**Table-top syringe hydraulic robot arm for teaching**

**Who it is for**
- The buyer supplies teaching equipment to schools and technical colleges. Pupils use the arm to see how water carries force and movement.
- Classes are rough on it and budgets are small. It is a cheap product, so cost matters a great deal.

**What it does**
- Pupils raise and lower the arm, reach in and out, and grip by working hand-held syringes joined to it by water-filled tubes.
- The arm also turns at least 80° to each side.
- It uses no electricity.

**Targets**
- Payload: 50 g, in objects up to 50 mm wide.
- Picks up from the bench 300 mm out from the turning axis, and sets down 280 mm above the bench.
- Stays where it is left, with its payload, when the pupil lets go.
- No movement asks more than 30 N of a thumb.
- Survives a 5 N sideways knock at the gripper.
- Mass at most 500 g, hand syringes included, without tubes and water.

**Must fit**
- The bench board has four holes for M4 screws on a 22 mm circle. The screws come from below.
- Syringes and tubes are ordinary disposable stock with the standard slip nozzle (ISO 80369-7), so that a school can replace them.
- A syringe can be changed with a screwdriver.

**Use and environment**
- Indoors, at room temperature, with water spilt now and then.
- Short lessons, many different hands, little care.

**Volume**
- 150 arms a year. Processes and suppliers are open.

# The design

**What a thumb and a column of water can do**

The brief gives me a thumb with 30 N and a load of 50 g. Two equal syringes pass on force and travel one to one, so the bore doesn't change what a push delivers. It does matter for a pull, because the atmosphere limits suction. One direction of the elbow has to be a pull, so the elbow chooses the syringe.

A 10 ml syringe has a bore of 15.7 mm, or 194 mm², and 61.7 mm of usable stroke. At 30 N it sees 1.55 bar, and at 0.9 bar of suction it pulls with 17 N. A 5 ml syringe, with a bore of about 12.5 mm, would pull with only 11 N. A 20 ml one would be thicker and carry more water for no more push. I take 10 ml, pending the elbow sum below.

Turning could have a fourth circuit with a rack and pinion. That costs two more syringes and a tube, and a hand on the column does the same. I let the pupil turn the arm by hand.

**Links and levers**

The shoulder stands 154.5 mm above the bench and 13 mm behind the turning axis. The upper arm is 178 mm long, and the middle of the pads lies about 216 mm beyond the elbow. The elbow never straightens fully: 32.5° of bend remain. That still leaves 381 mm from shoulder to pads.

The shoulder cylinder stands in the column and pushes up on the arm 108.5 mm from the shoulder. The arm swings from 8.5° below level to 42.5° above, which takes 55 mm, or 89 % of the stroke. The lever falls from 74 mm at the bottom to 46 mm at the top. A horn on the shoulder's cross block stops the arm against the column plate, 6.5 mm before the piston would reach the barrel's bead.

The elbow cylinder lies along the upper arm and pushes the forearm's tail, 43.5 mm behind the elbow. Extension lowers the gripper, so lifting is the pull. Its lever is shortest, 27 mm, where the forearm is straightest. I estimate that weight and payload ask 0.19 N m there. With 0.11 N m of pivot friction that is 0.30 / 0.027 = 11 N, and the piston's drag adds 2.5 N. So 13.6 N are needed: the 10 ml syringe does it at 0.7 bar, and the 5 ml one can't.

**Staying put when the thumb lets go**

A valve in each tube would hold the pose, but it needs another hand and adds three places to leak. Friction in the pivots works by itself and costs some thumb force.

At full reach the payload asks 0.49 N × 0.38 m = 0.19 N m of the shoulder. I estimate the arm's own share at 0.38, so 0.57 in all. The two pistons of a circuit resist with about 5 N, which on the 63 mm lever there is 0.31 N m. The rest must come from the pivot.

Each shoulder screw therefore sets a 25 N wave spring that presses the column plate on a cork washer. Two washers at a friction of 0.5 and a radius of 12.5 mm give 0.31 N m, and rubbing at the springs brings that to about 0.35. If the cork bears evenly, the radius is nearer 10.5 mm and the drag is less, so the screws are adjustable. The elbow has the same springs on nylon washers, for 0.11 N m. With the pistons' 5 N × 27 mm it holds 0.24 against 0.19.

At the top of the shoulder's travel the thumb pays (0.48 + 0.35) / 0.046 + 5 = 23 N. Water and tubes take that to about 26 N by my estimate.

The base has a 70 N wave spring between a fixed cap and the turret, with one greased acetal washer on the turret's ledge and another under its skirt. Two faces at 0.12 and 17.7 mm give 0.3 N m, so a push of 0.8 N at the gripper turns the arm. The spring also resists 70 N × 20 mm = 1.4 N m of rocking. A 5 N knock at full height can reach 1.6 N m, and the turret then tips slightly until it meets the cap. A lug in the turret runs in a 220° track round the foot's post and stops it at 90° each way.

**Plates outside, blocks between**

Each link is a pair of flat plates with blocks between them, so the cylinders lie on the centre plane and don't twist the arm. The upper-arm plates run inside those of column and forearm.

The plates are 3 mm birch plywood, laser-cut and painted. Acrylic has about a third of its stiffness. Aluminium 1.5 mm thick would be about as stiff sideways, but twice as heavy on an arm that suction must lift.

The blocks are PETG prints. There are 17 different ones, and at 150 arms a year I can't justify 17 moulds. Printing asks for layers laid along the arms and tenons, and for tapped M6 threads, so that no screw wedges the layers apart. Where a sideways knock would fold the plate pair, at shoulder and elbow, the cross blocks are tenoned and glued into the upper-arm plates.

The cylinders' pivots turn on turned aluminium sleeves, 7.9 mm across and 6 mm long. Each goes in through the plate and seats in the block. The screw clamps the sleeve, and the 3 mm plate keeps 0.3 mm of play inside and 0.8 mm under the head. The sleeves at shoulder and elbow are glued in to a gauge instead, with 0.7 mm of room below them, so that the screw sets the spring and doesn't land on the sleeve.

**A gripper that shuts on pressure**

A rack moved by the third cylinder could drive the jaw gears directly, but then pushing would open the jaws and the grip would depend on suction. A 9-tooth idler on each side reverses that.

Of 25 N at the thumb, 20 N reach the rack, so 10 N a side. On the jaw's 9.4 mm pitch radius that is 0.094 N m. An O-ring in each jaw pivot takes 0.03 and the meshes some more, which leaves about 0.55 N at the pads, 96.5 mm out. Pads dipped in rubber, at a friction of 0.9, carry 2 × 0.55 × 0.9 = 1.0 N against the payload's 0.49. Bare plastic at 0.5 would have almost nothing to spare. The O-rings keep the fingers from flopping and help to hold the grip.

**Water, assembly and service**

The tubes are 6.4 mm across and push onto the nozzles. One enters low at the column's back. The second passes a channel in the shoulder's cross block, and the third arches over the arm.

The foot and turret go together first, then the glued upper arm between the column plates, then forearm and gripper. Each circuit is filled and bled on the bench before its cylinder goes in. A slit ring with an M3 screw holds each working barrel, and its plunger clicks into a slotted block or the rack. To change a syringe, the pupil takes out the screws of its blocks, with their sleeves where it swings, and lifts the cylinder out.

**Check against the brief**

- Bench pick-up at 300 mm: met, 345 mm with the pads' middle 25 mm up.
- Set-down at 280 mm: met, 323 mm.
- Turning 80° each way: met, 90°.
- Objects 50 mm wide: met. The pads are 65 mm apart as drawn and open well past that, and stand 12° off parallel on such an object.
- Lifting and holding 50 g: to be tested. The shoulder's margin is small once tubes and water hang on it: without them it holds 0.66 N m against 0.57, or 0.61 if the cork bears evenly. Their weight must go into that sum, and the springs be set to it.
- Thumb force of 30 N: to be tested, estimated at 26 N.
- Sideways 5 N: not met at the fingers, the rest to be tested. I estimate 15 MPa in plywood good for 65, but also about 2.5 mm of give per newton. Away from its stops the base slips first. At a stop, a finger is good for only 4 N on its pad, so it needs a stouter section.
- Mass of 500 g: to be tested. I estimate 430 g, but with every print solid the parts come to about 500 g, and the arm then weighs more on the shoulder. The infill has to be fixed first.
- Bench pattern: met, with four M4 inserts on 22 mm.
- Standard syringes and tubes: met for 10 ml syringes with a 17.1 mm barrel and a 17.8 mm thumb disc. The standard fixes only the nozzle, so other makes may not fit the blocks. That stays open until the buyer tells me which makes the schools use.
- Syringe change with a screwdriver: met, though the M6 and M3 screws need cross-head drivers of two sizes, and the circuit must be bled again.
- No electricity: met.
- Spilt water and rough hands: not shown. Paint and zinc protect plates and screws, but the wave springs are bright steel and should be stainless. Wet cork and worn catches need a trial.
- Cost: not costed. Parts, printing hours and assembly must be priced for 150 arms.

Two weak spots remain by choice. The whole grip takes only 10 mm of plunger, so each millimetre moves a pad by about 10 mm, which is coarse. The foot is too small to balance the arm, so it must be screwed down before use.

design.py (build123d, millimetres) builds the pieces and their assembly, and ends with product, the parts list, where each made piece names the folder of its shop programs. Its other words: bodies: what moves as one, the first standing still; joins: how the copies of a body hold; joints: a tree, each at 0 in the pose drawn; stops: copies that meet at the end of a range; loops: pins that close a linkage; couples: gears, screws, belts and cables; cables: drawn only; order: each copy with the way it comes from, and how far; show: about six seconds of the product at work; stands: false if it is held, hung or bolted down; mounted: what a wall, door or bench holds; beside: lies by the product; yearly: how many are made in a year; spec: the ratings, loads, sizes and flows of such a product; drives: what moves each axis; tools: tool points with their payload. Part 1 of 2:

FILE: design.py
"""Syringe hydraulic arm: laser-cut plywood sides, printed blocks, three water circuits."""
import math

from build123d import *


# ---------------------------------------------------------------- pose
UPPER_RISE = 29.5               # upper arm above the level
FORE_DROP = 42                  # forearm below the level
JAW_OPEN = 16.5                 # each jaw, out from where the pads are parallel

# ---------------------------------------------------------------- ranges, from the pose
BASE_SWING = 90                 # each way, to the stop in the skirt
SHOULDER_RANGE = (-38, 13)      # from the working syringe's empty barrel to the stop on the shoulder spacer
ELBOW_RANGE = (-24, 39)         # from the master's empty barrel to the working one's
GRIP_OPEN = 7                   # rack travel back to its stop; forward it goes until the pads meet
GRIP_SPARE = 1.5                # further travel that takes up backlash and the fingers' flex

# ---------------------------------------------------------------- screws, sleeves and the stack across the arm
SCREW_D = 6
SCREW_SHORT, SCREW_LONG = 16, 20
HEAD_D, HEAD_H, HEAD_RIM = 14, 3.7, 0.8     # truss head, JIS B 1111
CROSS_L, CROSS_W, CROSS_DEPTH = 6.4, 1.1, 3
# threads in the prints are tapped, so nothing wedges their layers apart; their holes stand at the core size that is printed
TAP_DRILL, TAP_EXTRA = 5, 1.5   # the tap goes that far past the screw's tip, and the drill past the tap
CLEAR_D = 6.6
LEAD = 0.5                      # lead-in of bores and sockets
# the plates are painted birch plywood with the face grain lengthwise: 5 N sideways on the gripper stress it to 15 MPa of 65
PLATE_T = 3
OUTER_Y = 25.2                  # inner faces of column and forearm plates
END_PLAY = 0.3                  # between a block that swings and each plate, whatever the sheet's thickness
HEAD_PLAY = 0.8                 # outside the plate, under the screw's head
SLEEVE_D, SLEEVE_BORE, SLEEVE_L = 7.9, 6.2, 6   # a sleeve goes in through the plate and keeps the screw's thread and pull off it
SEAT_D, SLEEVE_EDGE = 8.1, 0.2  # the sleeve's seat in a block's end, and its lead-in
RUN_PLAY = 0.3                  # on the diameter of what turns
# Shoulder and elbow are friction pivots: the screw stops short of its sleeve and sets a wave spring, which presses the outer
# plate on a washer. It is turned in until the arm stays up with 50 g, and so takes up the sheet's thickness too
PIVOT_SPRING = (14, 8.2, 0.15, 0.6)     # outside, bore, sheet and working height: 25 N, free height 1.08
SLEEVE_PROUD = 0.2              # centres the spring, and keeps it from being pressed flat
SLEEVE_ROOM = 0.7               # under these sleeves, which are glued in to a gauge and so stand equally proud on any sheet
DRAG_T = 1
CORK_D, CORK_GRIP = 30, 0.1     # shoulder: cork washers, friction 0.5 on a radius of 12.5, give 0.35 N m in all
NYLON_D, NYLON_BORE = 16, 8.4   # elbow: nylon washers, friction 0.2 on a radius of 7, give 0.11 N m in all
PIVOT_D = SLEEVE_D + RUN_PLAY
FACE_Y = OUTER_Y + PLATE_T                  # outer faces of column and forearm plates
UPPER_Y = OUTER_Y - DRAG_T - PLATE_T        # inner faces of the upper-arm plates
WIDE_Y = OUTER_Y - END_PLAY                 # ends of what swings between the outer plates
NARROW_Y = UPPER_Y - END_PLAY               # ends of what swings between the upper-arm plates
RAM_HEAD = END_PLAY + PLATE_T + HEAD_PLAY   # from such an end to its screw's head
LINK_HEAD_Y = FACE_Y + PIVOT_SPRING[3]      # heads of the shoulder's and the elbow's screws
LINK_SLEEVE_Y = FACE_Y + SLEEVE_PROUD

# ---------------------------------------------------------------- foot, swivel and turret
FOOT_D, FOOT_H, FOOT_CHAMFER = 48, 7.6, 3.3
POST_D, POST_TOP = 30, 21.6
KEY_AF, KEY_H = 12, 2                       # square that keeps the cap from turning
# brass heat-set inserts, drawn without the crests of their knurls, which melt into the holes' walls
INSERT_L = 6
INSERT_D, INSERT_KNURL = 5.6, 6.3           # M4, in the foot: hole and knurl
TURRET_INSERT_D, TURRET_KNURL = 8, 8.7      # M6, in the turret
BENCH_THREAD, INSERT_PCD, INSERTS = 4, 22, 4    # for the bench screws
THRUST_D, THRUST_T = 40.4, 2                # greased acetal, under the skirt and on the ledge
SKIRT_D = 49.5
SKIRT_Z = FOOT_H + THRUST_T
BLOCK_L, BLOCK_Z, BLOCK_TOP, BLOCK_CHAMFER = 61.5, 28.6, 44, 2
RECESS_D = 41
SWIVEL_PLAY = 0.4                           # from the ledge up to the post's top
LEDGE_Z = POST_TOP - SWIVEL_PLAY
NOTCH_W, NOTCH_DEPTH = 18, 9
CAP_D, CAP_T = 40.4, 7                      # seats on the post and traps the turret's ledge
WASHER_D, WASHER_BORE, WASHER_T = 12, 6.4, 0.5  # DIN 137 spring washer under the cap's screw
# the cap's wave spring keeps the turret from rocking up to 1.4 N m, and brakes it with 0.3 N m: 1 N at the gripper, which gives 2.5 mm
SWIVEL_SPRING = (39.6, 33.2, 0.5, 1.9)      # outside, bore, sheet and working height: 70 N, 43 N/mm, free height 3.55
CAP_HUB_D, CAP_LIFT = 32.4, 0.8             # the hub centres the spring, and stops the turret before the spring is flat
PICK_D, PICK_R = 4, 11                      # two holes to hold the cap by, in line with its square
LUG_R, LUG_ANGLE, LUG_H = 10.5, 40, 7       # stop lug in the skirt and its track in the post, for 7 N m
TURRET_SCREWS = [(-12.3, 36), (12.3, 36)]   # their tips stand into the recess

# ---------------------------------------------------------------- column plates (x, z from the foot)
COLUMN_BOTTOM, COLUMN_TOP = 26.5, 173.5
COLUMN_KNEE, COLUMN_CREST_X = 99, 0.5       # where the slanted front begins and ends
COLUMN_FOOT_R, COLUMN_KNEE_R, COLUMN_TOP_R = 6, 55, 12
SHOULDER = (13, 154.5)
LIFT_ANCHOR = (0, 75.5)
SPARE_HOLE, SPARE_D = (-20.5, 75.5), 5

# ---------------------------------------------------------------- upper arm (from the shoulder)
UPPER_L = 178
UPPER_ROOT_W, UPPER_TIP_W = 36, 24.5
UPPER_TAIL, UPPER_NOSE, UPPER_R = 16, 18, 12
ELBOW_ANCHOR = (-46, 9)
LIFT_PIN = (-108.5, -7)
SPACER_W = 10.4
SPACER_TURN = 42.5                          # the elbow's spacer, from the arm's centre line
SPACER_FLANGE_W, SPACER_FLANGE_T = 17, 3    # shoulders behind its tenons
# both spacers are tenoned and glued into the plates; the stout one at the shoulder keeps the arm from twisting
TENON_L, GLUE_GAP = 2.7, 0.1
ROOT_L, ROOT_H, ROOT_TENON_W = 28, 16, 20   # shoulder spacer
CHANNEL_W, CHANNEL_L, CHANNEL_H = 20, 12, 7 # across its lower front edge, for the elbow's tube
HORN_Y, HORN_FRONT, HORN_REAR = 14, 21.5, 27    # its horn meets the far column plate's back edge with the piston 6.5 from the barrel's bead

# ---------------------------------------------------------------- forearm (from the elbow)
FORE_NOSE, FORE_TAIL = -138, 53.5
FORE_TOP, FORE_NOSE_BOTTOM, FORE_TAIL_BOTTOM = 16.4, -6.8, -19.3
LOBE_FRONT, LOBE_TOP = 25, 38.5
FORE_R, LOBE_R = 11.5, 10
TAIL_PIN = (43.5, -1.5)
BRIDGE_PIN = (42, 25.8)
BODY_SCREWS = [(-78, 3), (-128.5, 3)]

# ---------------------------------------------------------------- syringe, 10 ml (from the barrel's nose)
BARREL_D, BARREL_L = 17.1, 68
BORE_D, NOSE_T = 15.7, 0.8
BEAD_D, BEAD_L = 15.2, 0.6                  # keeps the piston in
LUER_TIP_D, LUER_L, LUER_TAPER, LUER_BORE = 4, 9, 0.06, 2.8 # Luer slip cone, ISO 80369-7
FLANGE_L, FLANGE_W, FLANGE_END_W, FLANGE_T, FLANGE_R = 32.5, 19, 13, 0.9, 3
PLUNGER_L = 102.5                           # piston's face to the thumb disc's back
RIB_R, RIB_T = 7.4, 1.1
NECK_R, NECK_L, NECK_TAPER = 4, 10.5, 5.5
THUMB_D, THUMB_T = 17.8, 1.3
PISTON_L, LIP_D, LIP_W, WAIST_D = 4, 15.9, 1.2, 14.7
KNOB_D, KNOB_STEM_D, KNOB_T = 9, 6, 1.4
BACKING_D, GUIDE_D, DISC_T, GUIDE_AT = 15.5, 15, 0.9, 10.5
STROKE = BARREL_L - NOSE_T - BEAD_L - PISTON_L - DISC_T
MASTER_FILL = 18                            # water in the elbow's and the grip's master, as a length
SHOULDER_FILL = 15                          # 3 less in the shoulder's, so that it stays clear of its bead with the arm right down
MASTER_AT, MASTER_PITCH, MASTER_YAW = (411, -14), 39.5, -4  # nose of the nearest
TUBE_D, TUBE_GAP = 6.4, 3                   # 1/4 x 1/8 inch tube, pushed on to 3 from a master's barrel
RAM_TUBE_GAP = 1                            # and to 1 from a working one
WATER_D = 2                                 # the water of a circuit, drawn as a thin column
# how the tubes lie: body, point, direction
TUBE_WAYS = [
    [("turret", (31, 0, 49.5), (1, 0, -0.5)), ("turret", (71, 2, 36), (1, 0.1, -0.18)), ("foot", (166, 18, 23), (1, 0.19, -0.1)), ("foot", (286, 42, 13), (1, 0.2, -0.07))],
    [("upper arm", (-1.5, -3, 155), (1, -0.2, -1.4)), ("turret", (66, 0, 88), (1, 0.1, -0.7)), ("foot", (172, 6, 36), (1, 0.08, -0.32)), ("foot", (290, 16, 11), (1, 0.08, -0.11))],
    [("upper arm", (-34, 0, 338), (1, 0, 0)), ("turret", (47, 0, 296), (1, 0, -1.05)), ("foot", (214, -7, 80), (1, -0.06, -1.02)), ("foot", (318, -13, 14), (1, -0.03, -0.27))],
]

# ---------------------------------------------------------------- trunnions and crossheads (from their pivots)
ARM_T, ARM_Y, BOSS_D = 10.4, 22.7, 10
TRUNNION_L, TRUNNION_RING_D = 13, 20.8
SOCKET_Z = -4.8                             # where the barrel's nose seats
NOZZLE_HOLE_D = 8                           # the tube passes through it
# the ring is slit and drawn shut on the barrel: 60 N in the screw hold 100 N, and suction pulls with 17
SLIT_W, EAR_REACH, EAR_TOP = 1, 16.6, 4.3
EAR_T, NUT_EAR_T = 2.6, 6.4
NUT_AF, NUT_T = 5.5, 2.4                    # ISO 4032, captive in a slot
CLAMP_X, CLAMP_D, CLAMP_L, CLAMP_CLEAR_D = -13.4, 3, 10, 3.4
PAN_D, PAN_H, PAN_CROSS = 5.6, 2.4, (3, 0.6, 1.6)   # its head, ISO 7045
CROSSHEAD_FRONT, CROSSHEAD_BACK = 9.3, 5.5
CROSSHEAD_BELLY, CROSSHEAD_BELLY_W = 12.3, 24
LIFT_SEAT, TAIL_SEAT = -10, 3.2             # back of the thumb disc along the cylinder; the shoulder's keeps its piston within 90 % of the stroke
SNOUT_L, SNOUT_W, SNOUT_X, SNOUT_CHAMFER = 4, 27, -11, 2.5  # houses that disc
MOUTH_W, MOUTH_T = 19, 2.9
NECK_SLOT_W = 7
SLOT_PLAY = 0.2
# A plunger clicks in between two barbs on slit arms: about 5 N in a crosshead and 3 N in the rack. The arms bend
# by 0.6 %, which is 12 MPa, and the walls of their slits keep them from going further
BARB, BARB_RAMP, CATCH_GAP, CATCH_TIP = 0.3, 1.6, 0.5, 5.2
# the arms: thickness, root and barb across the plunger, then their edges along it from the disc's back
LIFT_CATCH = (1.6, -8.5, 2.6, -1.3, 4.7)    # on the disc's rim
TAIL_CATCH = (1.6, -8.5, 3.4, -10.7, -5.7)  # on the neck's ribs, clear of the screws
RACK_CATCH = (1.3, -7.5, 2.6, -2.7, 1.7)    # on the disc's rim, inside the head

# ---------------------------------------------------------------- gripper (in the forearm's frame)
DECK_Z, DECK_T = 16.8, 6.2
BODY_FRONT, BODY_REAR, BODY_CHAMFER = -137, -68, 2
WAIST_FRONT, WAIST_REAR, WAIST_Y = -111, -88, 17
FORK_Y, FORK_END, FORK_R = 13, -112, 3
LEG_BOTTOM, LEG_CHAMFER = -3, 1.5
JAW_X, JAW_Y = -119, 20
BODY_BOSS_D, BODY_BOSS_CHAMFER = 12, 3.5    # round the screws, inside the legs
GEAR_Z, GEAR_T = DECK_Z + 0.1, 4.7
JAW_SLEEVE_D, JAW_SLEEVE_L, JAW_SPIGOT_L = 10.92, 5.1, 1.5  # 50 mm2 bear on deck and cover
JAW_BORE, IDLER_BORE = 11, 4.05             # reamed
JAW_SEAT_D = 8                              # for the spigot, drilled in one jig with the idler's pin
# a greased O-ring in each jaw drags with 0.03 N m: the fingers don't flop, and keep 0.55 N a pad when the master is let go
RING_BORE, RING_CORD, RING_GROOVE_D, RING_GROOVE_W = 9, 1, 9.3, 1.5     # squeezed by 15 %
COVER_W, COVER_REACH, COVER_ANGLE, COVER_T = 20, 14.5, 34, 2.5
# the rack turns an idler on each side, and this its jaw: pushing the master shuts the jaws, 6.1 degrees a mm
MODULE, PRESSURE, BACKLASH = 1.25, 20, 0.07
JAW_TEETH, JAW_TIP_R = 15, 10.6
IDLER_TEETH, IDLER_SHIFT, IDLER_TIP_R = 9, 0.3, 7.1         # idlers under the covers
RACK_PITCH_Y, RACK_Y = 7, 8
RACK_FRONT, RACK_FIRST_GAP, RACK_GAPS, RACK_CHAMFER = -137.5, -127, 11, 1.3
RACK_HEAD_FRONT, RACK_HEAD_L, RACK_HEAD_W, RACK_HEAD_TOP = -87.3, 8.6, 24, 37
RACK_SEAT = -83.2                           # back of the thumb disc
PIN_D, PIN_FIT, PIN_DEPTH = 4, 0.04, 5.4    # ISO 2338 dowels, pressed into the deck and trapped by covers and rack
IDLER_PIN_L, GUIDE_PIN_L = 12, 8
PIN_PLAY = 0.2                              # in a cover
GUIDE_PINS = (-106, -94)                    # guide the rack; the front one stops it when the jaws are open
# finger, good for 4 N on its pad; with the pad parallel to the forearm, along and outward from its pivot
FINGER_PATH = [(0, 0), (-17, 16.5), (-52, 16.5), (-79.3, -10.9)]
FINGER_W, FINGER_SLOT_W, FINGER_BEND_R, FINGER_HUB_R = 9.6, 4.2, 3, 9.5
# the pads are dipped in clear rubber, for a friction of 0.9
PAD_FRONT, PAD_REAR, PAD_FACE, PAD_T, PAD_H, PAD_CHAMFER = -109, -84, -15.7, 3.6, 21.5, 3.5

# ---------------------------------------------------------------- worked out
SPRING_Z = LEDGE_Z + THRUST_T
CLAMP_Y = SLIT_W / 2 + EAR_T
BODY_TIP_Y = FACE_Y - SCREW_SHORT
TENON_Y = UPPER_Y + TENON_L
NECK_HALF = (NECK_R + RIB_T / 2) * math.cos(math.radians(45))
PITCH = math.pi * MODULE
IDLER_R, JAW_R = MODULE * IDLER_TEETH / 2, MODULE * JAW_TEETH / 2
GRIP_SHUT = JAW_R * (math.radians(JAW_OPEN) + math.asin((JAW_Y + PAD_FACE) / -PAD_FRONT))
IDLER_Y = RACK_PITCH_Y + IDLER_R + IDLER_SHIFT * MODULE
IDLER_X = JAW_X + math.sqrt((IDLER_R + JAW_R + IDLER_SHIFT * MODULE) ** 2 - (JAW_Y - IDLER_Y) ** 2)
IDLER_PHASE = -90 + math.degrees((RACK_FIRST_GAP - IDLER_X) / IDLER_R)
MESH_ANGLE = math.degrees(math.atan2(JAW_Y - IDLER_Y, JAW_X - IDLER_X))
JAW_PHASE = MESH_ANGLE + 180 - (IDLER_PHASE - MESH_ANGLE) * IDLER_TEETH / JAW_TEETH + 180 / JAW_TEETH + JAW_OPEN
COVER_Z = DECK_Z + JAW_SLEEVE_L
PIN_Z = DECK_Z - PIN_DEPTH
PIN_SEATS = [(IDLER_X, IDLER_Y), (IDLER_X, -IDLER_Y), *[(x, 0) for x in GUIDE_PINS]]
MASTER_TILT = math.degrees(math.atan((FLANGE_L - BARREL_D) / 2 / (BARREL_L - FLANGE_T)))
BASE_UP = (Align.CENTER, Align.CENTER, Align.MIN)
TOP_DOWN = (Align.CENTER, Align.CENTER, Align.MAX)
# depths of the sleeves' seats and of the M6 threads
RAM_SEAT, LINK_SEAT = SLEEVE_L - RAM_HEAD, TENON_Y - LINK_SLEEVE_Y + SLEEVE_L + SLEEVE_ROOM
RAM_TAP = SCREW_SHORT - RAM_HEAD + TAP_EXTRA
LINK_TAP = TENON_Y - LINK_HEAD_Y + SCREW_LONG + TAP_EXTRA
JAW_TAP = SCREW_LONG - JAW_SLEEVE_L - COVER_T + TAP_EXTRA
POST_TAP = SCREW_LONG - WASHER_T - CAP_T + KEY_H + TAP_EXTRA


# ================================================================ shared features
def corners(sketch, *points):
    """The sketch's corners at these points."""
    return [sketch.vertices().sort_by_distance((*p, 0))[0] for p in points]


def hole_tool(plane, d, depth, lead=LEAD):
    """A flat-bottomed hole with a lead-in, down from the plane's origin."""
    with BuildPart() as tool:
        with Locations(plane):
            Cylinder(d / 2, depth, align=TOP_DOWN)
            Cone(d / 2, d / 2 + lead, lead, align=TOP_DOWN)
    return tool.part


def from_below(x=0, y=0, z=0):
    """The mouth of a hole that goes up."""
    return Plane((x, y, z), z_dir=(0, 0, -1))


def side_mouths(half, places=((0, 0),)):
    """The mouths of holes that come from both sides, at (x, z)."""
    return [Plane((x, s * half, z), z_dir=(0, s, 0)) for x, z in places for s in (1, -1)]


def tapped(plane, depth, seat=0):
    """The core hole of an M6 thread, as it is printed for the tap, behind a sleeve's seat or a lead-in."""
    with BuildPart() as tool:
        add(hole_tool(plane, TAP_DRILL, depth + TAP_EXTRA))
        if seat:
            with Locations(plane):
                Cylinder(SEAT_D / 2, seat, align=TOP_DOWN)
    return tool.part


def sector(r0, r1, angle):
    """A ring sector about -x, the side to which the arm leans."""
    with BuildSketch() as face:
        with BuildLine():
            outer = CenterArc((0, 0), r1, 180 - angle / 2, angle)
            inner = CenterArc((0, 0), r0, 180 - angle / 2, angle)
            Line(outer @ 0, inner @ 0)
            Line(outer @ 1, inner @ 1)
        make_face()
    return face.sketch


def gear(teeth, shift, tip_r, phase=0):
    """Involute spur gear with a tooth at the angle phase."""
    r, alpha = MODULE * teeth / 2, math.radians(PRESSURE)
    base, root = r * math.cos(alpha), r + MODULE * (shift - 1.25)
    half = (PITCH / 2 + 2 * shift * MODULE * math.tan(alpha) - BACKLASH) / (2 * r) + math.tan(alpha) - alpha
    roll = math.sqrt((tip_r / base) ** 2 - 1)
    flank = [(base * math.hypot(1, t), half - t + math.atan(t)) for t in (roll * k / 4 for k in range(5))]

    def polar(radius, angle):
        return radius * math.cos(angle), radius * math.sin(angle)

    step = 2 * math.pi / teeth
    with BuildSketch() as face:
        with BuildLine():
            for mid in (math.radians(phase) + k * step for k in range(teeth)):
                rising, falling = ([polar(q, mid + s * a) for q, a in flank] for s in (-1, 1))
                Line(polar(root, mid - half), rising[0])
                Spline(*rising)
                ThreePointArc(rising[-1], polar(tip_r, mid), falling[-1])
                Spline(*falling[::-1])
                Line(falling[0], polar(root, mid + half))
                ThreePointArc(polar(root, mid + half), polar(root, mid + step / 2), polar(root, mid + step - half))
        make_face()
    return face.sketch


def thumb_pocket(plane, top, wall, floor):
    """Room for a thumb disc and the plunger's neck. The disc's back is at the plane's origin, the neck leaves
    through the wall toward -z in a slot down to floor, and both go in from +x, where the block ends at top."""
    half = (THUMB_D + RUN_PLAY) / 2
    with BuildPart() as tool:
        with BuildSketch(plane.offset(SLOT_PLAY / 2)):
            Polygon((-half, -half), (0, -half), (top, -MOUTH_W / 2), (top, MOUTH_W / 2), (0, half), (-half, half), align=None)
        extrude(amount=-THUMB_T - SLOT_PLAY)
        with BuildSketch(plane):
            with Locations((floor, 0)):
                Rectangle(top - floor, NECK_SLOT_W, align=(Align.MIN, Align.CENTER))
        extrude(amount=-wall)
    return tool.part


def catch(plane, half, play, thick, root, barb, z0, z1):
    """In a thumb pocket's frame: the room to cut, and the two barbed arms that then stand in it, beside something of that half width."""
    face, nose = half + play, half - BARB
    with BuildPart() as room:
        with BuildSketch(plane.offset(z0 - CATCH_GAP)):
            with Locations((root, nose - CATCH_GAP)):
                Rectangle(CATCH_TIP + CATCH_GAP - root, face + thick - nose + 2 * CATCH_GAP, align=Align.MIN)
            mirror(about=Plane.XZ)
        extrude(amount=z1 - z0 + 2 * CATCH_GAP)
    with BuildPart() as arms:
        with BuildSketch(plane.offset(z0)):
            Polygon((root, face), (barb - BARB_RAMP, face), (barb, nose), (CATCH_TIP, face), (CATCH_TIP, face + thick), (root, face + thick), align=None)
            mirror(about=Plane.XZ)
        extrude(amount=z1 - z0)
    return room.part, arms.part


def ring(d, bore, thick):
    with BuildPart() as washer:
        with BuildSketch():
            Circle(d / 2)
            Circle(bore / 2, mode=Mode.SUBTRACT)
        extrude(amount=thick)
    return washer.part


# ================================================================ base
def make_foot():
    with BuildPart() as foot:
        Cylinder(FOOT_D / 2, FOOT_H, align=BASE_UP)
        chamfer(foot.edges().filter_by(GeomType.CIRCLE).sort_by(Axis.Z)[-1], FOOT_CHAMFER)
        Cylinder(POST_D / 2, POST_TOP, align=BASE_UP)
        chamfer(foot.edges().filter_by(GeomType.CIRCLE).sort_by(Axis.Z)[-1], LEAD)
        with BuildSketch(Plane.XY.offset(POST_TOP)):        # track of the turret's stop lug
            add(sector(LUG_R - RUN_PLAY, POST_D, 2 * BASE_SWING + LUG_ANGLE))
        extrude(amount=-LUG_H - 2 * SWIVEL_PLAY, mode=Mode.SUBTRACT)
        with Locations((0, 0, POST_TOP)):
            Box(KEY_AF, KEY_AF, KEY_H, align=BASE_UP)
        chamfer(foot.edges().group_by(Axis.Z)[-1], LEAD)
        add(tapped(Plane.XY.offset(POST_TOP + KEY_H), POST_TAP), mode=Mode.SUBTRACT)
        with PolarLocations(INSERT_PCD / 2, INSERTS, 180 / INSERTS):
            add(hole_tool(from_below(), INSERT_D, INSERT_L + TAP_EXTRA), mode=Mode.SUBTRACT)
    return foot.part


def make_thrust_washer():
    return ring(THRUST_D, POST_D + 2 * RUN_PLAY, THRUST_T)


def make_turret():
    with BuildPart() as turret:
        with Locations((0, 0, BLOCK_Z)):
            Box(BLOCK_L, 2 * OUTER_Y, BLOCK_TOP - BLOCK_Z, align=BASE_UP)
        chamfer(turret.edges().filter_by(Axis.Z), BLOCK_CHAMFER)
        with Locations((0, 0, SKIRT_Z)):
            Cylinder(SKIRT_D / 2, BLOCK_Z - SKIRT_Z, align=BASE_UP)
        with Locations((0, 0, LEDGE_Z)):
            Cylinder(RECESS_D / 2, BLOCK_TOP, align=BASE_UP, mode=Mode.SUBTRACT)
        add(hole_tool(from_below(z=SKIRT_Z), POST_D + RUN_PLAY, BLOCK_TOP), mode=Mode.SUBTRACT)
        with BuildSketch(Plane.XY.offset(LEDGE_Z)):         # stop lug
            add(sector(LUG_R, RECESS_D / 2, LUG_ANGLE))
        extrude(amount=-LUG_H)
        with Locations((-BLOCK_L / 2, 0, BLOCK_TOP)):
            Box(BLOCK_L, NOTCH_W, NOTCH_DEPTH, align=TOP_DOWN, mode=Mode.SUBTRACT)
        for mouth in side_mouths(OUTER_Y, TURRET_SCREWS):
            add(hole_tool(mouth, TURRET_INSERT_D, SCREW_LONG - PLATE_T), mode=Mode.SUBTRACT)
    return turret.part


def make_swivel_cap():
    hub, rim = SPRING_Z + CAP_LIFT - POST_TOP, SPRING_Z + SWIVEL_SPRING[3] - POST_TOP
    with BuildPart() as cap:
        for d, z in [(CAP_D, rim), (CAP_HUB_D, hub), (POST_D, 0)]:
            with Locations((0, 0, z)):
                Cylinder(d / 2, CAP_T - z, align=BASE_UP)
            chamfer(cap.edges().filter_by(GeomType.CIRCLE).sort_by(Axis.Z)[0], SWIVEL_PLAY)
        Box(KEY_AF + RUN_PLAY, KEY_AF + RUN_PLAY, KEY_H + LEAD, align=BASE_UP, mode=Mode.SUBTRACT)
        Hole(CLEAR_D / 2)
        with PolarLocations(PICK_R, 2):
            Hole(PICK_D / 2)
    return cap.part


# ================================================================ side plates
def make_column_plate():
    x = BLOCK_L / 2
    feet, knee = [(-x, COLUMN_BOTTOM), (x, COLUMN_BOTTOM)], (-x, COLUMN_KNEE)
    crest = [(x, COLUMN_TOP), (COLUMN_CREST_X, COLUMN_TOP)]
    with BuildPart() as plate:
        with BuildSketch() as outline:
            Polygon(*feet, *crest, knee, align=None)
            fillet(corners(outline, *feet), COLUMN_FOOT_R)
            fillet(corners(outline, *crest), COLUMN_TOP_R)
            fillet(corners(outline, knee), COLUMN_KNEE_R)
            with Locations(*TURRET_SCREWS):
                Circle(CLEAR_D / 2, mode=Mode.SUBTRACT)
            with Locations(SHOULDER, LIFT_ANCHOR):
                Circle(PIVOT_D / 2, mode=Mode.SUBTRACT)
            with Locations(SPARE_HOLE):
                Circle(SPARE_D / 2, mode=Mode.SUBTRACT)
        extrude(amount=PLATE_T)
    return plate.part


def make_upper_arm_plate():
    nose = -UPPER_L - UPPER_NOSE
    with BuildPart() as plate:
        with BuildSketch() as outline:
            Polygon((nose, -UPPER_TIP_W / 2), (UPPER_TAIL, -UPPER_ROOT_W / 2), (UPPER_TAIL, UPPER_ROOT_W / 2), (nose, UPPER_TIP_W / 2), align=None)
            fillet(outline.vertices(), UPPER_R)
            Rectangle(ROOT_TENON_W + 2 * GLUE_GAP, ROOT_H + 2 * GLUE_GAP, mode=Mode.SUBTRACT)
            with Locations((-UPPER_L, 0)):
                Rectangle(SPACER_W + 2 * GLUE_GAP, SPACER_W + 2 * GLUE_GAP, rotation=SPACER_TURN, mode=Mode.SUBTRACT)
            with Locations(ELBOW_ANCHOR, LIFT_PIN):
                Circle(PIVOT_D / 2, mode=Mode.SUBTRACT)
        extrude(amount=PLATE_T)
    return plate.part


def make_forearm_plate():
    outer = [(FORE_NOSE, FORE_TOP), (FORE_NOSE, FORE_NOSE_BOTTOM), (FORE_TAIL, FORE_TAIL_BOTTOM), (FORE_TAIL, LOBE_TOP), (LOBE_FRONT, LOBE_TOP)]
    throat = (LOBE_FRONT, FORE_TOP)
    with BuildPart() as plate:
        with BuildSketch() as outline:
            Polygon(*outer, throat, align=None)
            fillet(corners(outline, *outer), FORE_R)
            fillet(corners(outline, throat), LOBE_R)
            with Locations(BRIDGE_PIN, *BODY_SCREWS):
                Circle(CLEAR_D / 2, mode=Mode.SUBTRACT)
            with Locations((0, 0), TAIL_PIN):
                Circle(PIVOT_D / 2, mode=Mode.SUBTRACT)
        extrude(amount=PLATE_T)
    return plate.part


# ================================================================ what lies between the plates
def tenons(width, height):
    """A bar across the arm whose ends, with their lead-ins, enter the upper-arm plates."""
    with BuildPart() as bar:
        Box(width, 2 * TENON_Y, height)
        ends = bar.faces().filter_by(Axis.Y)
        chamfer(ends.edges(), SLEEVE_EDGE)
    return bar.part


def make_spacer():
    with BuildPart() as spacer:
        add(tenons(SPACER_W, SPACER_W))
        with Locations(*[(0, s * (UPPER_Y - SPACER_FLANGE_T / 2), 0) for s in (1, -1)]):
            Box(SPACER_FLANGE_W, SPACER_FLANGE_T, SPACER_W)
        add([tapped(mouth, LINK_TAP, LINK_SEAT) for mouth in side_mouths(TENON_Y)], mode=Mode.SUBTRACT)
    return spacer.part


def make_shoulder_spacer():
    tail = UPPER_TAIL + LEAD
    with BuildPart() as spacer:
        Box(ROOT_L, 2 * UPPER_Y, ROOT_H)
        add(tenons(ROOT_TENON_W, ROOT_H))
        with BuildSketch(Plane.XZ):
            with Locations((-ROOT_L / 2, -ROOT_H / 2)):
                Polygon((0, 0), (CHANNEL_L, 0), (0, CHANNEL_H), align=None)
        extrude(amount=CHANNEL_W / 2, both=True, mode=Mode.SUBTRACT)
        with BuildSketch():                                 # horn, round the far plate's tail
            Polygon((ROOT_L / 2, 0), (HORN_REAR, HORN_Y), (HORN_REAR, FACE_Y), (HORN_FRONT, FACE_Y), (HORN_FRONT, UPPER_Y + PLATE_T),
                    (tail, UPPER_Y), (ROOT_L / 2, UPPER_Y), align=None)
        extrude(amount=ROOT_H / 2, both=True)
        with BuildSketch(Plane.XZ.offset(-UPPER_Y - PLATE_T)):  # its face, which lies on the column plate's edge at the stop
            with Locations(Rot(0, 0, UPPER_RISE + SHOULDER_RANGE[1]) * Pos(BLOCK_L / 2 - SHOULDER[0], 0)):
                Rectangle(ROOT_L, 3 * ROOT_L, align=(Align.MAX, Align.CENTER))
            with Locations((tail, 0)):
                Rectangle(ROOT_L, ROOT_H, align=(Align.MIN, Align.CENTER), mode=Mode.INTERSECT)
        extrude(amount=UPPER_Y + PLATE_T - FACE_Y, mode=Mode.SUBTRACT)
        add([tapped(mouth, LINK_TAP, LINK_SEAT) for mouth in side_mouths(TENON_Y)], mode=Mode.SUBTRACT)
    return spacer.part


def make_friction_washer():
    return ring(CORK_D, SLEEVE_D - CORK_GRIP, DRAG_T)


def trunnion(half, seat):
    """Slit cup that clamps a barrel's nose, with an arm to each plate."""
    with BuildPart() as block:
        with BuildSketch():
            Rectangle(ARM_T, 2 * min(half, ARM_Y))
            Circle(TRUNNION_RING_D / 2)
        extrude(amount=TRUNNION_L / 2, both=True)
        if half > ARM_Y:
            Cylinder(BOSS_D / 2, 2 * half, rotation=(90, 0, 0))
        with Locations((-EAR_REACH, -SLIT_W / 2 - NUT_EAR_T, -TRUNNION_L / 2)):
            Box(EAR_REACH, NUT_EAR_T + SLIT_W + EAR_T, TRUNNION_L / 2 + EAR_TOP, align=Align.MIN)
        add(hole_tool(Plane.XY.offset(TRUNNION_L / 2), BARREL_D, TRUNNION_L / 2 - SOCKET_Z), mode=Mode.SUBTRACT)
        Hole(NOZZLE_HOLE_D / 2)
        with Locations((-EAR_REACH / 2, 0, 0)):
            Box(EAR_REACH, SLIT_W, TRUNNION_L, mode=Mode.SUBTRACT)
        with Locations((CLAMP_X, 0, 0)):
            Cylinder(CLAMP_CLEAR_D / 2, 2 * NUT_EAR_T + SLIT_W, rotation=(90, 0, 0), mode=Mode.SUBTRACT)
        with BuildSketch(Plane.XZ.offset(CLAMP_Y)):         # the nut's slot
            with Locations((CLAMP_X, 0)):
                RegularPolygon((NUT_AF + SLOT_PLAY) / 2, 6, major_radius=False)
                Rectangle(EAR_REACH + CLAMP_X, NUT_AF + SLOT_PLAY, align=(Align.MAX, Align.CENTER))
        extrude(amount=NUT_T + SLOT_PLAY, mode=Mode.SUBTRACT)
        add([tapped(mouth, half - NOZZLE_HOLE_D / 2, seat) for mouth in side_mouths(half)], mode=Mode.SUBTRACT)
    return block.part


def make_shoulder_trunnion():
    return trunnion(WIDE_Y, RAM_SEAT)


def make_elbow_trunnion():
    return trunnion(NARROW_Y, RAM_SEAT)


def make_bridge():
    return trunnion(OUTER_Y, 0)


def crosshead(half, seat, grips, snout=0):
    """Takes a plunger from its flat side and swings between two plates."""
    x, y = ARM_T / 2, CROSSHEAD_BELLY_W / 2
    disc = Plane.XY.offset(seat)
    room, arms = catch(disc, *grips)
    with BuildPart() as block:
        with BuildSketch(Plane.XY.offset(-CROSSHEAD_FRONT)):
            Polygon((x, -ARM_Y), (x, ARM_Y), (-x, ARM_Y), (-CROSSHEAD_BELLY, y), (-CROSSHEAD_BELLY, -y), (-x, -ARM_Y), align=None)
            Rectangle(2 * CROSSHEAD_BELLY, 2 * half, mode=Mode.INTERSECT)
        extrude(amount=CROSSHEAD_FRONT + CROSSHEAD_BACK)
        if half > ARM_Y:
            Cylinder(BOSS_D / 2, 2 * half, rotation=(90, 0, 0))
        if snout:
            with BuildSketch(Plane.XY.offset(-CROSSHEAD_FRONT)) as front:
                with Locations((SNOUT_X, 0)):
                    Rectangle(x - SNOUT_X, SNOUT_W, align=(Align.MIN, Align.CENTER))
                chamfer(front.vertices().group_by(Axis.X)[0], SNOUT_CHAMFER)
            extrude(amount=-snout)
        add([thumb_pocket(disc, x, seat + CROSSHEAD_FRONT + snout, -(THUMB_D + RUN_PLAY) / 2), room], mode=Mode.SUBTRACT)
        add(arms)
        add([tapped(mouth, RAM_TAP, RAM_SEAT) for mouth in side_mouths(half)], mode=Mode.SUBTRACT)
    return block.part


def make_shoulder_crosshead():
    return crosshead(NARROW_Y, LIFT_SEAT, (THUMB_D / 2, RUN_PLAY / 2, *LIFT_CATCH), SNOUT_L)


def make_elbow_crosshead():
    return crosshead(WIDE_Y, TAIL_SEAT, (NECK_HALF, NECK_SLOT_W / 2 - NECK_HALF, *TAIL_CATCH))


def make_pivot_sleeve():
    """From its outer end."""
    with BuildPart() as sleeve:
        Cylinder(SLEEVE_D / 2, SLEEVE_L, align=BASE_UP)
        chamfer(sleeve.edges().filter_by(GeomType.CIRCLE).sort_by(Axis.Z)[-1], SLEEVE_EDGE)
        Hole(SLEEVE_BORE / 2)
    return sleeve.part


def make_jaw_sleeve():
    """From the cover down to its spigot in the deck; it is a little longer than the jaw that turns on it."""
    with BuildPart() as sleeve:
        for d, length in [(JAW_SLEEVE_D, JAW_SLEEVE_L), (SLEEVE_D, JAW_SLEEVE_L + JAW_SPIGOT_L)]:
            Cylinder(d / 2, length, align=BASE_UP)
            chamfer(sleeve.edges().filter_by(GeomType.CIRCLE).sort_by(Axis.Z)[-1], SLEEVE_EDGE)
        with Locations((0, 0, (JAW_SLEEVE_L - RING_GROOVE_W) / 2)):
            add(ring(JAW_BORE, RING_GROOVE_D, RING_GROOVE_W), mode=Mode.SUBTRACT)
        Hole(SLEEVE_BORE / 2)
    return sleeve.part


# ================================================================ gripper
def make_gripper_body():
    deck, under = Plane.XY.offset(DECK_Z), DECK_Z - DECK_T
    with BuildPart() as body:
        with BuildSketch(deck) as plan:
            with Locations((BODY_FRONT, 0)):
                Rectangle(BODY_REAR - BODY_FRONT, 2 * OUTER_Y, align=(Align.MIN, Align.CENTER))
            chamfer(plan.vertices(), BODY_CHAMFER)
            with Locations(*[((WAIST_FRONT + WAIST_REAR) / 2, s * OUTER_Y) for s in (1, -1)]):
                Rectangle(WAIST_REAR - WAIST_FRONT, 2 * (OUTER_Y - WAIST_Y), mode=Mode.SUBTRACT)
            with Locations((BODY_FRONT, 0)):
                Rectangle(2 * (FORK_END - BODY_FRONT), 2 * FORK_Y, mode=Mode.SUBTRACT)
            fillet(corners(plan, *[(x, s * FORK_Y) for x in (BODY_FRONT, FORK_END) for s in (1, -1)]), FORK_R)
        extrude(amount=LEG_BOTTOM - DECK_Z)
        chamfer(body.edges().filter_by(Axis.Y).group_by(Axis.Z)[0].filter_by(lambda e: not BODY_FRONT + 0.1 < e.center().X < BODY_REAR - 0.1), LEG_CHAMFER)
        with Locations(((BODY_FRONT + BODY_REAR) / 2, 0, under)):     # leaves four legs
            Box(BODY_REAR - BODY_FRONT, 2 * WAIST_Y, DECK_Z - LEG_BOTTOM, align=TOP_DOWN, mode=Mode.SUBTRACT)
        with BuildSketch(deck):                             # bosses for the jaw screws
            with Locations((JAW_X, JAW_Y), (JAW_X, -JAW_Y)):
                Circle(BODY_BOSS_D / 2)
            Rectangle(-2 * BODY_FRONT, 2 * OUTER_Y, mode=Mode.INTERSECT)
        extrude(amount=LEG_BOTTOM - DECK_Z)
        with BuildSketch(Plane.XZ.offset(BODY_TIP_Y), Plane.XZ.offset(-WAIST_Y)) as bosses:     # for the side screws
            with Locations(*[(x, LEG_BOTTOM) for x, z in BODY_SCREWS]):
                Rectangle(BODY_BOSS_D, under - LEG_BOTTOM, align=(Align.CENTER, Align.MIN))
            chamfer(bosses.vertices().group_by(Axis.Y)[0], BODY_BOSS_CHAMFER)
        extrude(amount=WAIST_Y - BODY_TIP_Y)
        with BuildSketch(Plane.YZ.offset(BODY_FRONT)):      # the front pair slopes back to the fork
            Polygon((-FORK_Y, under), (0, under - FORK_Y), (FORK_Y, under), align=None)
        extrude(amount=FORK_END - BODY_FRONT, mode=Mode.SUBTRACT)
        add([tapped(mouth, OUTER_Y - BODY_TIP_Y) for mouth in side_mouths(OUTER_Y, BODY_SCREWS)], mode=Mode.SUBTRACT)
        for s in (1, -1):
            add(tapped(Plane((JAW_X, s * JAW_Y, DECK_Z)), JAW_TAP), mode=Mode.SUBTRACT)
            with Locations((JAW_X, s * JAW_Y, DECK_Z - JAW_SPIGOT_L)):    # the spigot's seat is printed overhead, so its floor slopes
                Cylinder(JAW_SEAT_D / 2, JAW_SPIGOT_L, align=BASE_UP, mode=Mode.SUBTRACT)
                Cone(TAP_DRILL / 2, JAW_SEAT_D / 2, (JAW_SEAT_D - TAP_DRILL) / 2, align=TOP_DOWN, mode=Mode.SUBTRACT)
        for x, y in PIN_SEATS:
            add(hole_tool(Plane((x, y, DECK_Z)), PIN_D - PIN_FIT, PIN_DEPTH), mode=Mode.SUBTRACT)
    return body.part


def make_rack():
    root = RACK_PITCH_Y - 1.25 * MODULE
    wide, narrow = ((PITCH / 2 + BACKLASH) / 2 + (y - RACK_PITCH_Y) * math.tan(math.radians(PRESSURE)) for y in (RACK_Y, root))
    groove = (GUIDE_PINS[0] - GRIP_OPEN - PIN_D / 2, GUIDE_PINS[1] + round(GRIP_SHUT) + GRIP_SPARE + PIN_D / 2)
    slot_x = RACK_SEAT + THUMB_T / 2
    seat = Plane((RACK_SEAT, 0, BRIDGE_PIN[1]), x_dir=(0, 0, 1), z_dir=(-1, 0, 0))
    room, arms = catch(seat, THUMB_D / 2, RUN_PLAY / 2, *RACK_CATCH)
    with BuildPart() as rack:
        with BuildSketch(Plane.XY.offset(GEAR_Z)) as plan:
            with Locations((RACK_FRONT, 0)):
                Rectangle(RACK_HEAD_FRONT - RACK_FRONT, 2 * RACK_Y, align=(Align.MIN, Align.CENTER))
            chamfer(plan.vertices().group_by(Axis.X)[0], RACK_CHAMFER)
            with Locations(*[Location((RACK_FIRST_GAP + k * PITCH, 0), turn) for k in range(RACK_GAPS) for turn in (0, 180)]):
                Polygon((-narrow, root), (narrow, root), (wide, RACK_Y), (-wide, RACK_Y), align=None, mode=Mode.SUBTRACT)
        extrude(amount=GEAR_T)
        with Locations((RACK_HEAD_FRONT + RACK_HEAD_L / 2, 0, GEAR_Z)):
            Box(RACK_HEAD_L, RACK_HEAD_W, RACK_HEAD_TOP - GEAR_Z, align=BASE_UP)
        add([thumb_pocket(seat, RACK_HEAD_TOP - BRIDGE_PIN[1], RACK_HEAD_L, -NECK_SLOT_W / 2), room], mode=Mode.SUBTRACT)
        add(arms)
        with BuildSketch(Plane.XZ):                         # funnel for the thumb disc
            Polygon((slot_x, BRIDGE_PIN[1]), (slot_x + MOUTH_T / 2, RACK_HEAD_TOP), (slot_x - MOUTH_T / 2, RACK_HEAD_TOP), align=None)
            with Locations((slot_x, RACK_HEAD_TOP)):
                Rectangle(MOUTH_T, 2 * (RACK_HEAD_TOP - BRIDGE_PIN[1] - CATCH_TIP - CATCH_GAP), mode=Mode.INTERSECT)
        extrude(amount=MOUTH_W / 2, both=True, mode=Mode.SUBTRACT)
        with BuildSketch(Plane.XY.offset(GEAR_Z)):          # groove for the guide pins
            with Locations((sum(groove) / 2, 0)):
                Rectangle(groove[1] - groove[0], PIN_D + RUN_PLAY)
        extrude(amount=PIN_Z + GUIDE_PIN_L + RUN_PLAY - GEAR_Z, mode=Mode.SUBTRACT)
    return rack.part


def make_idler():
    with BuildPart() as idler:
        extrude(gear(IDLER_TEETH, IDLER_SHIFT, IDLER_TIP_R), GEAR_T)
        add(hole_tool(from_below(), IDLER_BORE, GEAR_T), mode=Mode.SUBTRACT)
    return idler.part


def band(width, bend_r):
    """A strip of this width along the finger, with its outer corners and its ends round."""
    with BuildSketch() as strip:
        with BuildLine():
            Polyline(*FINGER_PATH)
            offset(amount=width / 2, kind=Kind.INTERSECTION)
        make_face()
        knuckles = [(x - width / 4 * k, y + width / 2) for (x, y), k in zip(FINGER_PATH[1:3], (-1, 1))]
        fillet(corners(strip, *knuckles), bend_r)
    return strip.sketch


def make_right_finger():
    pad_bottom = GEAR_T - PAD_H
    with BuildPart() as finger:
        with BuildSketch():
            add(gear(JAW_TEETH, 0, JAW_TIP_R, JAW_PHASE))
            add(band(FINGER_W, FINGER_BEND_R))
            with Locations((FINGER_PATH[-1][0], PAD_FACE)):
                Rectangle(FINGER_PATH[-1][0] - PAD_REAR, PAD_T, align=(Align.MAX, Align.MIN))
        extrude(amount=GEAR_T)
        with BuildSketch():                                 # slot along the finger
            add(band(FINGER_SLOT_W, FINGER_BEND_R / 3))
            Circle(FINGER_HUB_R, mode=Mode.SUBTRACT)
        extrude(amount=GEAR_T, mode=Mode.SUBTRACT)
        add(hole_tool(from_below(), JAW_BORE, GEAR_T), mode=Mode.SUBTRACT)
        with BuildSketch(Plane.XZ.offset(-PAD_FACE)) as pad:
            with Locations((PAD_FRONT, pad_bottom)):
                Rectangle(PAD_REAR - PAD_FRONT, PAD_H, align=Align.MIN)
            chamfer(corners(pad, (PAD_FRONT, GEAR_T), (PAD_FRONT, pad_bottom), (PAD_REAR, pad_bottom)), PAD_CHAMFER)
        extrude(amount=-PAD_T)
    return finger.part


def make_left_finger():
    return mirror(make_right_finger(), Plane.XZ)


def cover(side):
    """Lies over a jaw gear, its idler and the rack's edge; the idler's pin keeps it from turning."""
    with BuildPart() as part:
        with BuildSketch():
            with Locations(Rot(0, 0, -side * COVER_ANGLE) * Pos(COVER_REACH / 2, 0)):
                SlotCenterToCenter(COVER_REACH, COVER_W)
            Circle(CLEAR_D / 2, mode=Mode.SUBTRACT)
        extrude(amount=COVER_T)
        seat = from_below(IDLER_X - JAW_X, side * (IDLER_Y - JAW_Y))
        add(hole_tool(seat, PIN_D + PIN_PLAY, PIN_Z + IDLER_PIN_L + PIN_PLAY - COVER_Z, RUN_PLAY), mode=Mode.SUBTRACT)
    return part.part


def make_right_cover():
    return cover(1)


def make_left_cover():
    return cover(-1)


# ================================================================ bought parts
def make_barrel():
    tip, root = LUER_TIP_D / 2, (LUER_TIP_D + LUER_TAPER * LUER_L) / 2
    with BuildPart() as barrel:
        with BuildSketch(Plane.XY.offset(BARREL_L)) as flange:
            x, y = FLANGE_L / 2, FLANGE_END_W / 2
            Polygon((-x, -y), (0, -FLANGE_W / 2), (x, -y), (x, y), (0, FLANGE_W / 2), (-x, y), align=None)
            fillet(flange.vertices().filter_by(lambda v: abs(v.X) > 1), FLANGE_R)
            fillet(flange.vertices().filter_by(lambda v: abs(v.X) < 1), FLANGE_W)
            Circle(BORE_D / 2, mode=Mode.SUBTRACT)
        extrude(amount=-FLANGE_T)
        with BuildSketch(Plane.XZ):
            Polygon((LUER_BORE / 2, -LUER_L), (tip, -LUER_L), (root, 0), (BARREL_D / 2, 0), (BARREL_D / 2, BARREL_L), (BEAD_D / 2, BARREL_L),
                    (BEAD_D / 2, BARREL_L - BEAD_L), (BORE_D / 2, BARREL_L - BEAD_L), (BORE_D / 2, NOSE_T), (LUER_BORE / 2, NOSE_T), align=None)
        revolve(axis=Axis.Z)
    return barrel.part


def make_plunger():
    """From the piston's face."""
    neck = PLUNGER_L - THUMB_T - NECK_L
    rib = [(RIB_R, PISTON_L), (RIB_R, neck - NECK_TAPER), (NECK_R, neck), (NECK_R, PLUNGER_L)]
    with BuildPart() as plunger:
        with BuildSketch(Plane.XZ.rotated((0, 0, 45)), Plane.XZ.rotated((0, 0, -45))):
            Polygon(*rib, *[(-r, z) for r, z in rib[::-1]], align=None)
        extrude(amount=RIB_T / 2, both=True)
        for d, z, t in [(KNOB_D, PISTON_L - 2 * KNOB_T, KNOB_T), (KNOB_STEM_D, PISTON_L - KNOB_T, KNOB_T), (BACKING_D, PISTON_L, DISC_T),
                        (GUIDE_D, GUIDE_AT, DISC_T), (THUMB_D, PLUNGER_L - THUMB_T, THUMB_T)]:
            with Locations((0, 0, z)):
                Cylinder(d / 2, t, align=BASE_UP)
    return plunger.part

def make_piston():
    lip, waist = LIP_D / 2, WAIST_D / 2
    with BuildPart() as piston:
        with BuildSketch(Plane.XZ):
            Polygon((0, 0), (lip, 0), (lip, LIP_W), (waist, PISTON_L / 2), (lip, PISTON_L - LIP_W), (lip, PISTON_L), (KNOB_STEM_D / 2, PISTON_L),
                    (KNOB_STEM_D / 2, PISTON_L - KNOB_T), (KNOB_D / 2, PISTON_L - KNOB_T), (KNOB_D / 2, PISTON_L - 2 * KNOB_T), (0, PISTON_L - 2 * KNOB_T), align=None)
        revolve(axis=Axis.Z)
    return piston.part


def cross_recess(top, length, width, depth):
    with BuildPart() as tool:
        with BuildSketch(Plane.XZ, Plane.YZ):
            with Locations((0, top)):
                Polygon((-length / 2, 0), (-width, -depth), (width, -depth), (length / 2, 0), align=None)
        extrude(amount=width / 2, both=True)
    return tool.part


def screw(length):
    """Truss-head screw with a cross recess."""
    r, crown = HEAD_D / 2, HEAD_H - HEAD_RIM
    with BuildPart() as part:
        with BuildSketch(Plane.XZ):
            with BuildLine():
                Polyline((0, HEAD_H), (0, -length), (SCREW_D / 2 - LEAD, -length), (SCREW_D / 2, LEAD - length), (SCREW_D / 2, 0), (r - HEAD_RIM, 0), (r, HEAD_RIM))
                RadiusArc((r, HEAD_RIM), (0, HEAD_H), -(r * r + crown * crown) / (2 * crown))
            make_face()
        revolve(axis=Axis.Z)
        add(cross_recess(HEAD_H, CROSS_L, CROSS_W, CROSS_DEPTH), mode=Mode.SUBTRACT)
    return part.part


def make_clamp_screw():
    with BuildPart() as part:
        Cylinder(PAN_D / 2, PAN_H, align=BASE_UP)
        fillet(part.edges().filter_by(GeomType.CIRCLE).sort_by(Axis.Z)[-1], PAN_H / 2)
        Cylinder(CLAMP_D / 2, CLAMP_L, align=TOP_DOWN)
        chamfer(part.edges().filter_by(GeomType.CIRCLE).sort_by(Axis.Z)[0], CLAMP_D / 10)
        add(cross_recess(PAN_H, *PAN_CROSS), mode=Mode.SUBTRACT)
    return part.part


def make_clamp_nut():
    with BuildPart() as nut:
        with BuildSketch():
            RegularPolygon(NUT_AF / 2, 6, major_radius=False)
            Circle(CLAMP_D / 2, mode=Mode.SUBTRACT)
        extrude(amount=NUT_T)
    return nut.part


def make_short_screw():
    return screw(SCREW_SHORT)


def make_long_screw():
    return screw(SCREW_LONG)


def make_turret_screw():
    return screw(SCREW_LONG)


def dowel(length):
    with BuildPart() as pin:
        Cylinder(PIN_D / 2, length, align=BASE_UP)
        chamfer(pin.edges().filter_by(GeomType.CIRCLE), PIN_D / 10)
    return pin.part


def make_idler_pin():
    return dowel(IDLER_PIN_L)


def make_guide_pin():
    return dowel(GUIDE_PIN_L)


def heat_set(thread, d):
    with BuildPart() as insert:
        Cylinder(d / 2, INSERT_L, align=TOP_DOWN)
        Hole(thread / 2)
    return insert.part


def make_insert():
    return heat_set(BENCH_THREAD, INSERT_D)


def make_turret_insert():
    return heat_set(SCREW_D, TURRET_INSERT_D)


def make_spring_washer():
    return ring(WASHER_D, WASHER_BORE, WASHER_T)


def make_nylon_washer():
    return ring(NYLON_D, NYLON_BORE, DRAG_T)


def wave_spring(d, bore, thick, height):
    """Spring washer with three waves, at its working height."""
    wave, turns = (height - thick) / 2, [math.radians(a) for a in range(0, 360, 10)]
    rims = [Edge.make_spline([(r * math.cos(a), r * math.sin(a), wave + wave * math.cos(3 * a)) for a in turns], periodic=True) for r in (bore / 2, d / 2)]
    with BuildPart() as washer:
        extrude(Face.make_surface_from_curves(*rims), amount=thick, dir=(0, 0, 1))
    return washer.part


def make_pivot_spring():
    return wave_spring(*PIVOT_SPRING)


def make_swivel_spring():
    return wave_spring(*SWIVEL_SPRING)


def make_friction_ring():
    with BuildPart() as o_ring:
        Torus((RING_BORE + RING_CORD) / 2, RING_CORD / 2)
    return o_ring.part


# ================================================================ where things stand
def at(frame, x=0, y=0, z=0):
    return (frame * Pos(x, y, z)).position


def way(frame, x=0, y=0, z=0):
    return at(frame, x, y, z) - frame.position


def pin(frame, place):
    return at(frame, place[0], 0, place[1])


def aimed(start, end):
    """A cylinder's frame: at start, with z toward end."""
    return Location(start, (0, math.degrees(math.atan2((end - start).X, (end - start).Z)), 0))


def plate_pair(frame, inner):
    """Near plate, then far plate."""
    return [frame * Location((0, y, 0), (90, 0, 0)) for y in (-inner, inner + PLATE_T)]


def both_sides(point, y):
    """On a cross axis at y each side, with z outward: near, then far."""
    return [Location((point.X, s * y, point.Z), (-90 * s, 0, 0)) for s in (-1, 1)]


WORLD, FLIP = Location(), Rot(180, 0, 0)
UPPER = Location(pin(WORLD, SHOULDER), (0, UPPER_RISE, 0))
FORE = Location(at(UPPER, -UPPER_L), (0, -FORE_DROP, 0))
LIFT = aimed(pin(WORLD, LIFT_ANCHOR), pin(UPPER, LIFT_PIN))
BEND = aimed(pin(UPPER, ELBOW_ANCHOR), pin(FORE, TAIL_PIN))
GRIP = FORE * Location((BRIDGE_PIN[0], 0, BRIDGE_PIN[1]), (0, -90, 0))
LIFT_L = (pin(UPPER, LIFT_PIN) - LIFT.position).length
BEND_L = (pin(FORE, TAIL_PIN) - BEND.position).length
MASTERS = [Pos(*MASTER_AT) * Rot(0, 0, MASTER_YAW) * Pos(0, k * MASTER_PITCH, BARREL_D / 2 * math.cos(math.radians(MASTER_TILT))) * Rot(0, 90 - MASTER_TILT, 0)
           for k in (2, 1, 0)]
MOUNTS = [LIFT * Rot(0, 0, 180), BEND, GRIP]    # the shoulder's clamp faces back, the others down
# syringes 1 to 3 work shoulder, elbow and grip; 4 to 6 are their masters
BARRELS = [frame * Pos(0, 0, SOCKET_Z) for frame in (LIFT, BEND, GRIP)] + MASTERS
FILLS = [thumb - SOCKET_Z - PLUNGER_L - NOSE_T for thumb in (LIFT_L + LIFT_SEAT, BEND_L + TAIL_SEAT, BRIDGE_PIN[0] - RACK_SEAT)]
FILLS += [SHOULDER_FILL, MASTER_FILL, MASTER_FILL]
PLUNGERS = [barrel * Pos(0, 0, NOSE_T + fill) for barrel, fill in zip(BARRELS, FILLS)]
# sleeves and short screws 1 to 8, near then far: shoulder trunnion and crosshead, elbow trunnion and crosshead
RAM_PIVOTS = [(LIFT.position, WIDE_Y), (pin(UPPER, LIFT_PIN), NARROW_Y), (BEND.position, NARROW_Y), (pin(FORE, TAIL_PIN), WIDE_Y)]
# sleeves 9 to 12, and springs and long screws 1 to 4: shoulder, elbow
LINK_PIVOTS = [UPPER.position, FORE.position]
JAWS = [FORE * Pos(JAW_X, s * JAW_Y, 0) for s in (-1, 1)]
IDLERS = [FORE * Pos(IDLER_X, s * IDLER_Y, 0) for s in (-1, 1)]

if __name__ == "__main__":
    column_plate, upper_arm_plate, forearm_plate = make_column_plate(), make_upper_arm_plate(), make_forearm_plate()
    idler, pivot_sleeve, jaw_sleeve, thrust_washer = make_idler(), make_pivot_sleeve(), make_jaw_sleeve(), make_thrust_washer()
    friction_washer, nylon_washer, pivot_spring, friction_ring = make_friction_washer(), make_nylon_washer(), make_pivot_spring(), make_friction_ring()
    barrel, plunger, piston = make_barrel(), make_plunger(), make_piston()
    short_screw, long_screw, turret_screw, clamp_screw = make_short_screw(), make_long_screw(), make_turret_screw(), make_clamp_screw()
    insert, turret_insert, clamp_nut = make_insert(), make_turret_insert(), make_clamp_nut()
    idler_pin, guide_pin = make_idler_pin(), make_guide_pin()
    assembly = Compound(children=[
        WORLD * make_foot(),  # Foot-1
        *[place * FLIP * insert for place in PolarLocations(INSERT_PCD / 2, INSERTS, 180 / INSERTS)],  # Insert
        *[Pos(0, 0, z) * thrust_washer for z in (FOOT_H, LEDGE_Z)],  # Thrust washer
        WORLD * make_turret(),  # Turret-1
        *[place * turret_insert for hole in TURRET_SCREWS for place in both_sides(pin(WORLD, hole), OUTER_Y)],  # Turret insert
        Pos(0, 0, SPRING_Z) * make_swivel_spring(),  # Swivel spring-1
        Pos(0, 0, POST_TOP) * make_swivel_cap(),  # Swivel cap-1
        Pos(0, 0, POST_TOP + CAP_T) * make_spring_washer(),  # Spring washer-1
        *[place * column_plate for place in plate_pair(WORLD, OUTER_Y)],  # Column plate
        *[place * upper_arm_plate for place in plate_pair(UPPER, UPPER_Y)],  # Upper arm plate
        *[place * forearm_plate for place in plate_pair(FORE, OUTER_Y)],  # Forearm plate
        UPPER * make_shoulder_spacer(),  # Shoulder spacer-1
        UPPER * Location((-UPPER_L, 0, 0), (0, -SPACER_TURN, 0)) * make_spacer(),  # Spacer-1
        *[place * friction_washer for place in both_sides(UPPER.position, OUTER_Y - DRAG_T)],  # Friction washer
        *[place * nylon_washer for place in both_sides(FORE.position, OUTER_Y - DRAG_T)],  # Nylon washer
        *[place * pivot_spring for point in LINK_PIVOTS for place in both_sides(point, FACE_Y)],  # Pivot spring
        MOUNTS[0] * make_shoulder_trunnion(),  # Shoulder trunnion-1
        LIFT * Pos(0, 0, LIFT_L) * make_shoulder_crosshead(),  # Shoulder crosshead-1
        MOUNTS[1] * make_elbow_trunnion(),  # Elbow trunnion-1
        BEND * Pos(0, 0, BEND_L) * make_elbow_crosshead(),  # Elbow crosshead-1
        MOUNTS[2] * make_bridge(),  # Bridge-1
        *[place * Location((CLAMP_X, CLAMP_Y, 0), (-90, 0, 0)) * clamp_screw for place in MOUNTS],  # Clamp screw
        *[place * Location((CLAMP_X, -CLAMP_Y, 0), (90, 0, 0)) * clamp_nut for place in MOUNTS],  # Clamp nut
        *[place * FLIP * pivot_sleeve for point, y in RAM_PIVOTS for place in both_sides(point, y + RAM_HEAD)],  # Pivot sleeve
        *[place * FLIP * pivot_sleeve for point in LINK_PIVOTS for place in both_sides(point, LINK_SLEEVE_Y)],  # Pivot sleeve
        FORE * make_gripper_body(),  # Gripper body-1
        *[FORE * Pos(x, 0, PIN_Z) * guide_pin for x in GUIDE_PINS],  # Guide pin
        *[place * Pos(0, 0, PIN_Z) * idler_pin for place in IDLERS],  # Idler pin
        FORE * make_rack(),  # Rack-1
        *[place * Location((0, 0, GEAR_Z), s * IDLER_PHASE) * idler for place, s in zip(IDLERS, (-1, 1))],  # Idler
        *[place * Pos(0, 0, COVER_Z) * FLIP * jaw_sleeve for place in JAWS],  # Jaw sleeve
        *[place * Pos(0, 0, DECK_Z + JAW_SLEEVE_L / 2) * friction_ring for place in JAWS],  # Friction ring
        JAWS[0] * Location((0, 0, GEAR_Z), JAW_OPEN) * make_left_finger(),  # Left finger-1
        JAWS[1] * Location((0, 0, GEAR_Z), -JAW_OPEN) * make_right_finger(),  # Right finger-1
        JAWS[0] * Pos(0, 0, COVER_Z) * make_left_cover(),  # Left cover-1
        JAWS[1] * Pos(0, 0, COVER_Z) * make_right_cover(),  # Right cover-1
        *[place * barrel for place in BARRELS],  # Barrel
        *[place * plunger for place in PLUNGERS],  # Plunger
        *[place * piston for place in PLUNGERS],  # Piston
        *[place * short_screw for point, y in RAM_PIVOTS for place in both_sides(point, y + RAM_HEAD)],  # Short screw
        *[place * short_screw for hole in (BRIDGE_PIN, *BODY_SCREWS) for place in both_sides(pin(FORE, hole), FACE_Y)],  # Short screw
        *[place * long_screw for point in LINK_PIVOTS for place in both_sides(point, LINK_HEAD_Y)],  # Long screw
        *[place * Pos(0, 0, COVER_Z + COVER_T) * long_screw for place in JAWS],  # Long screw
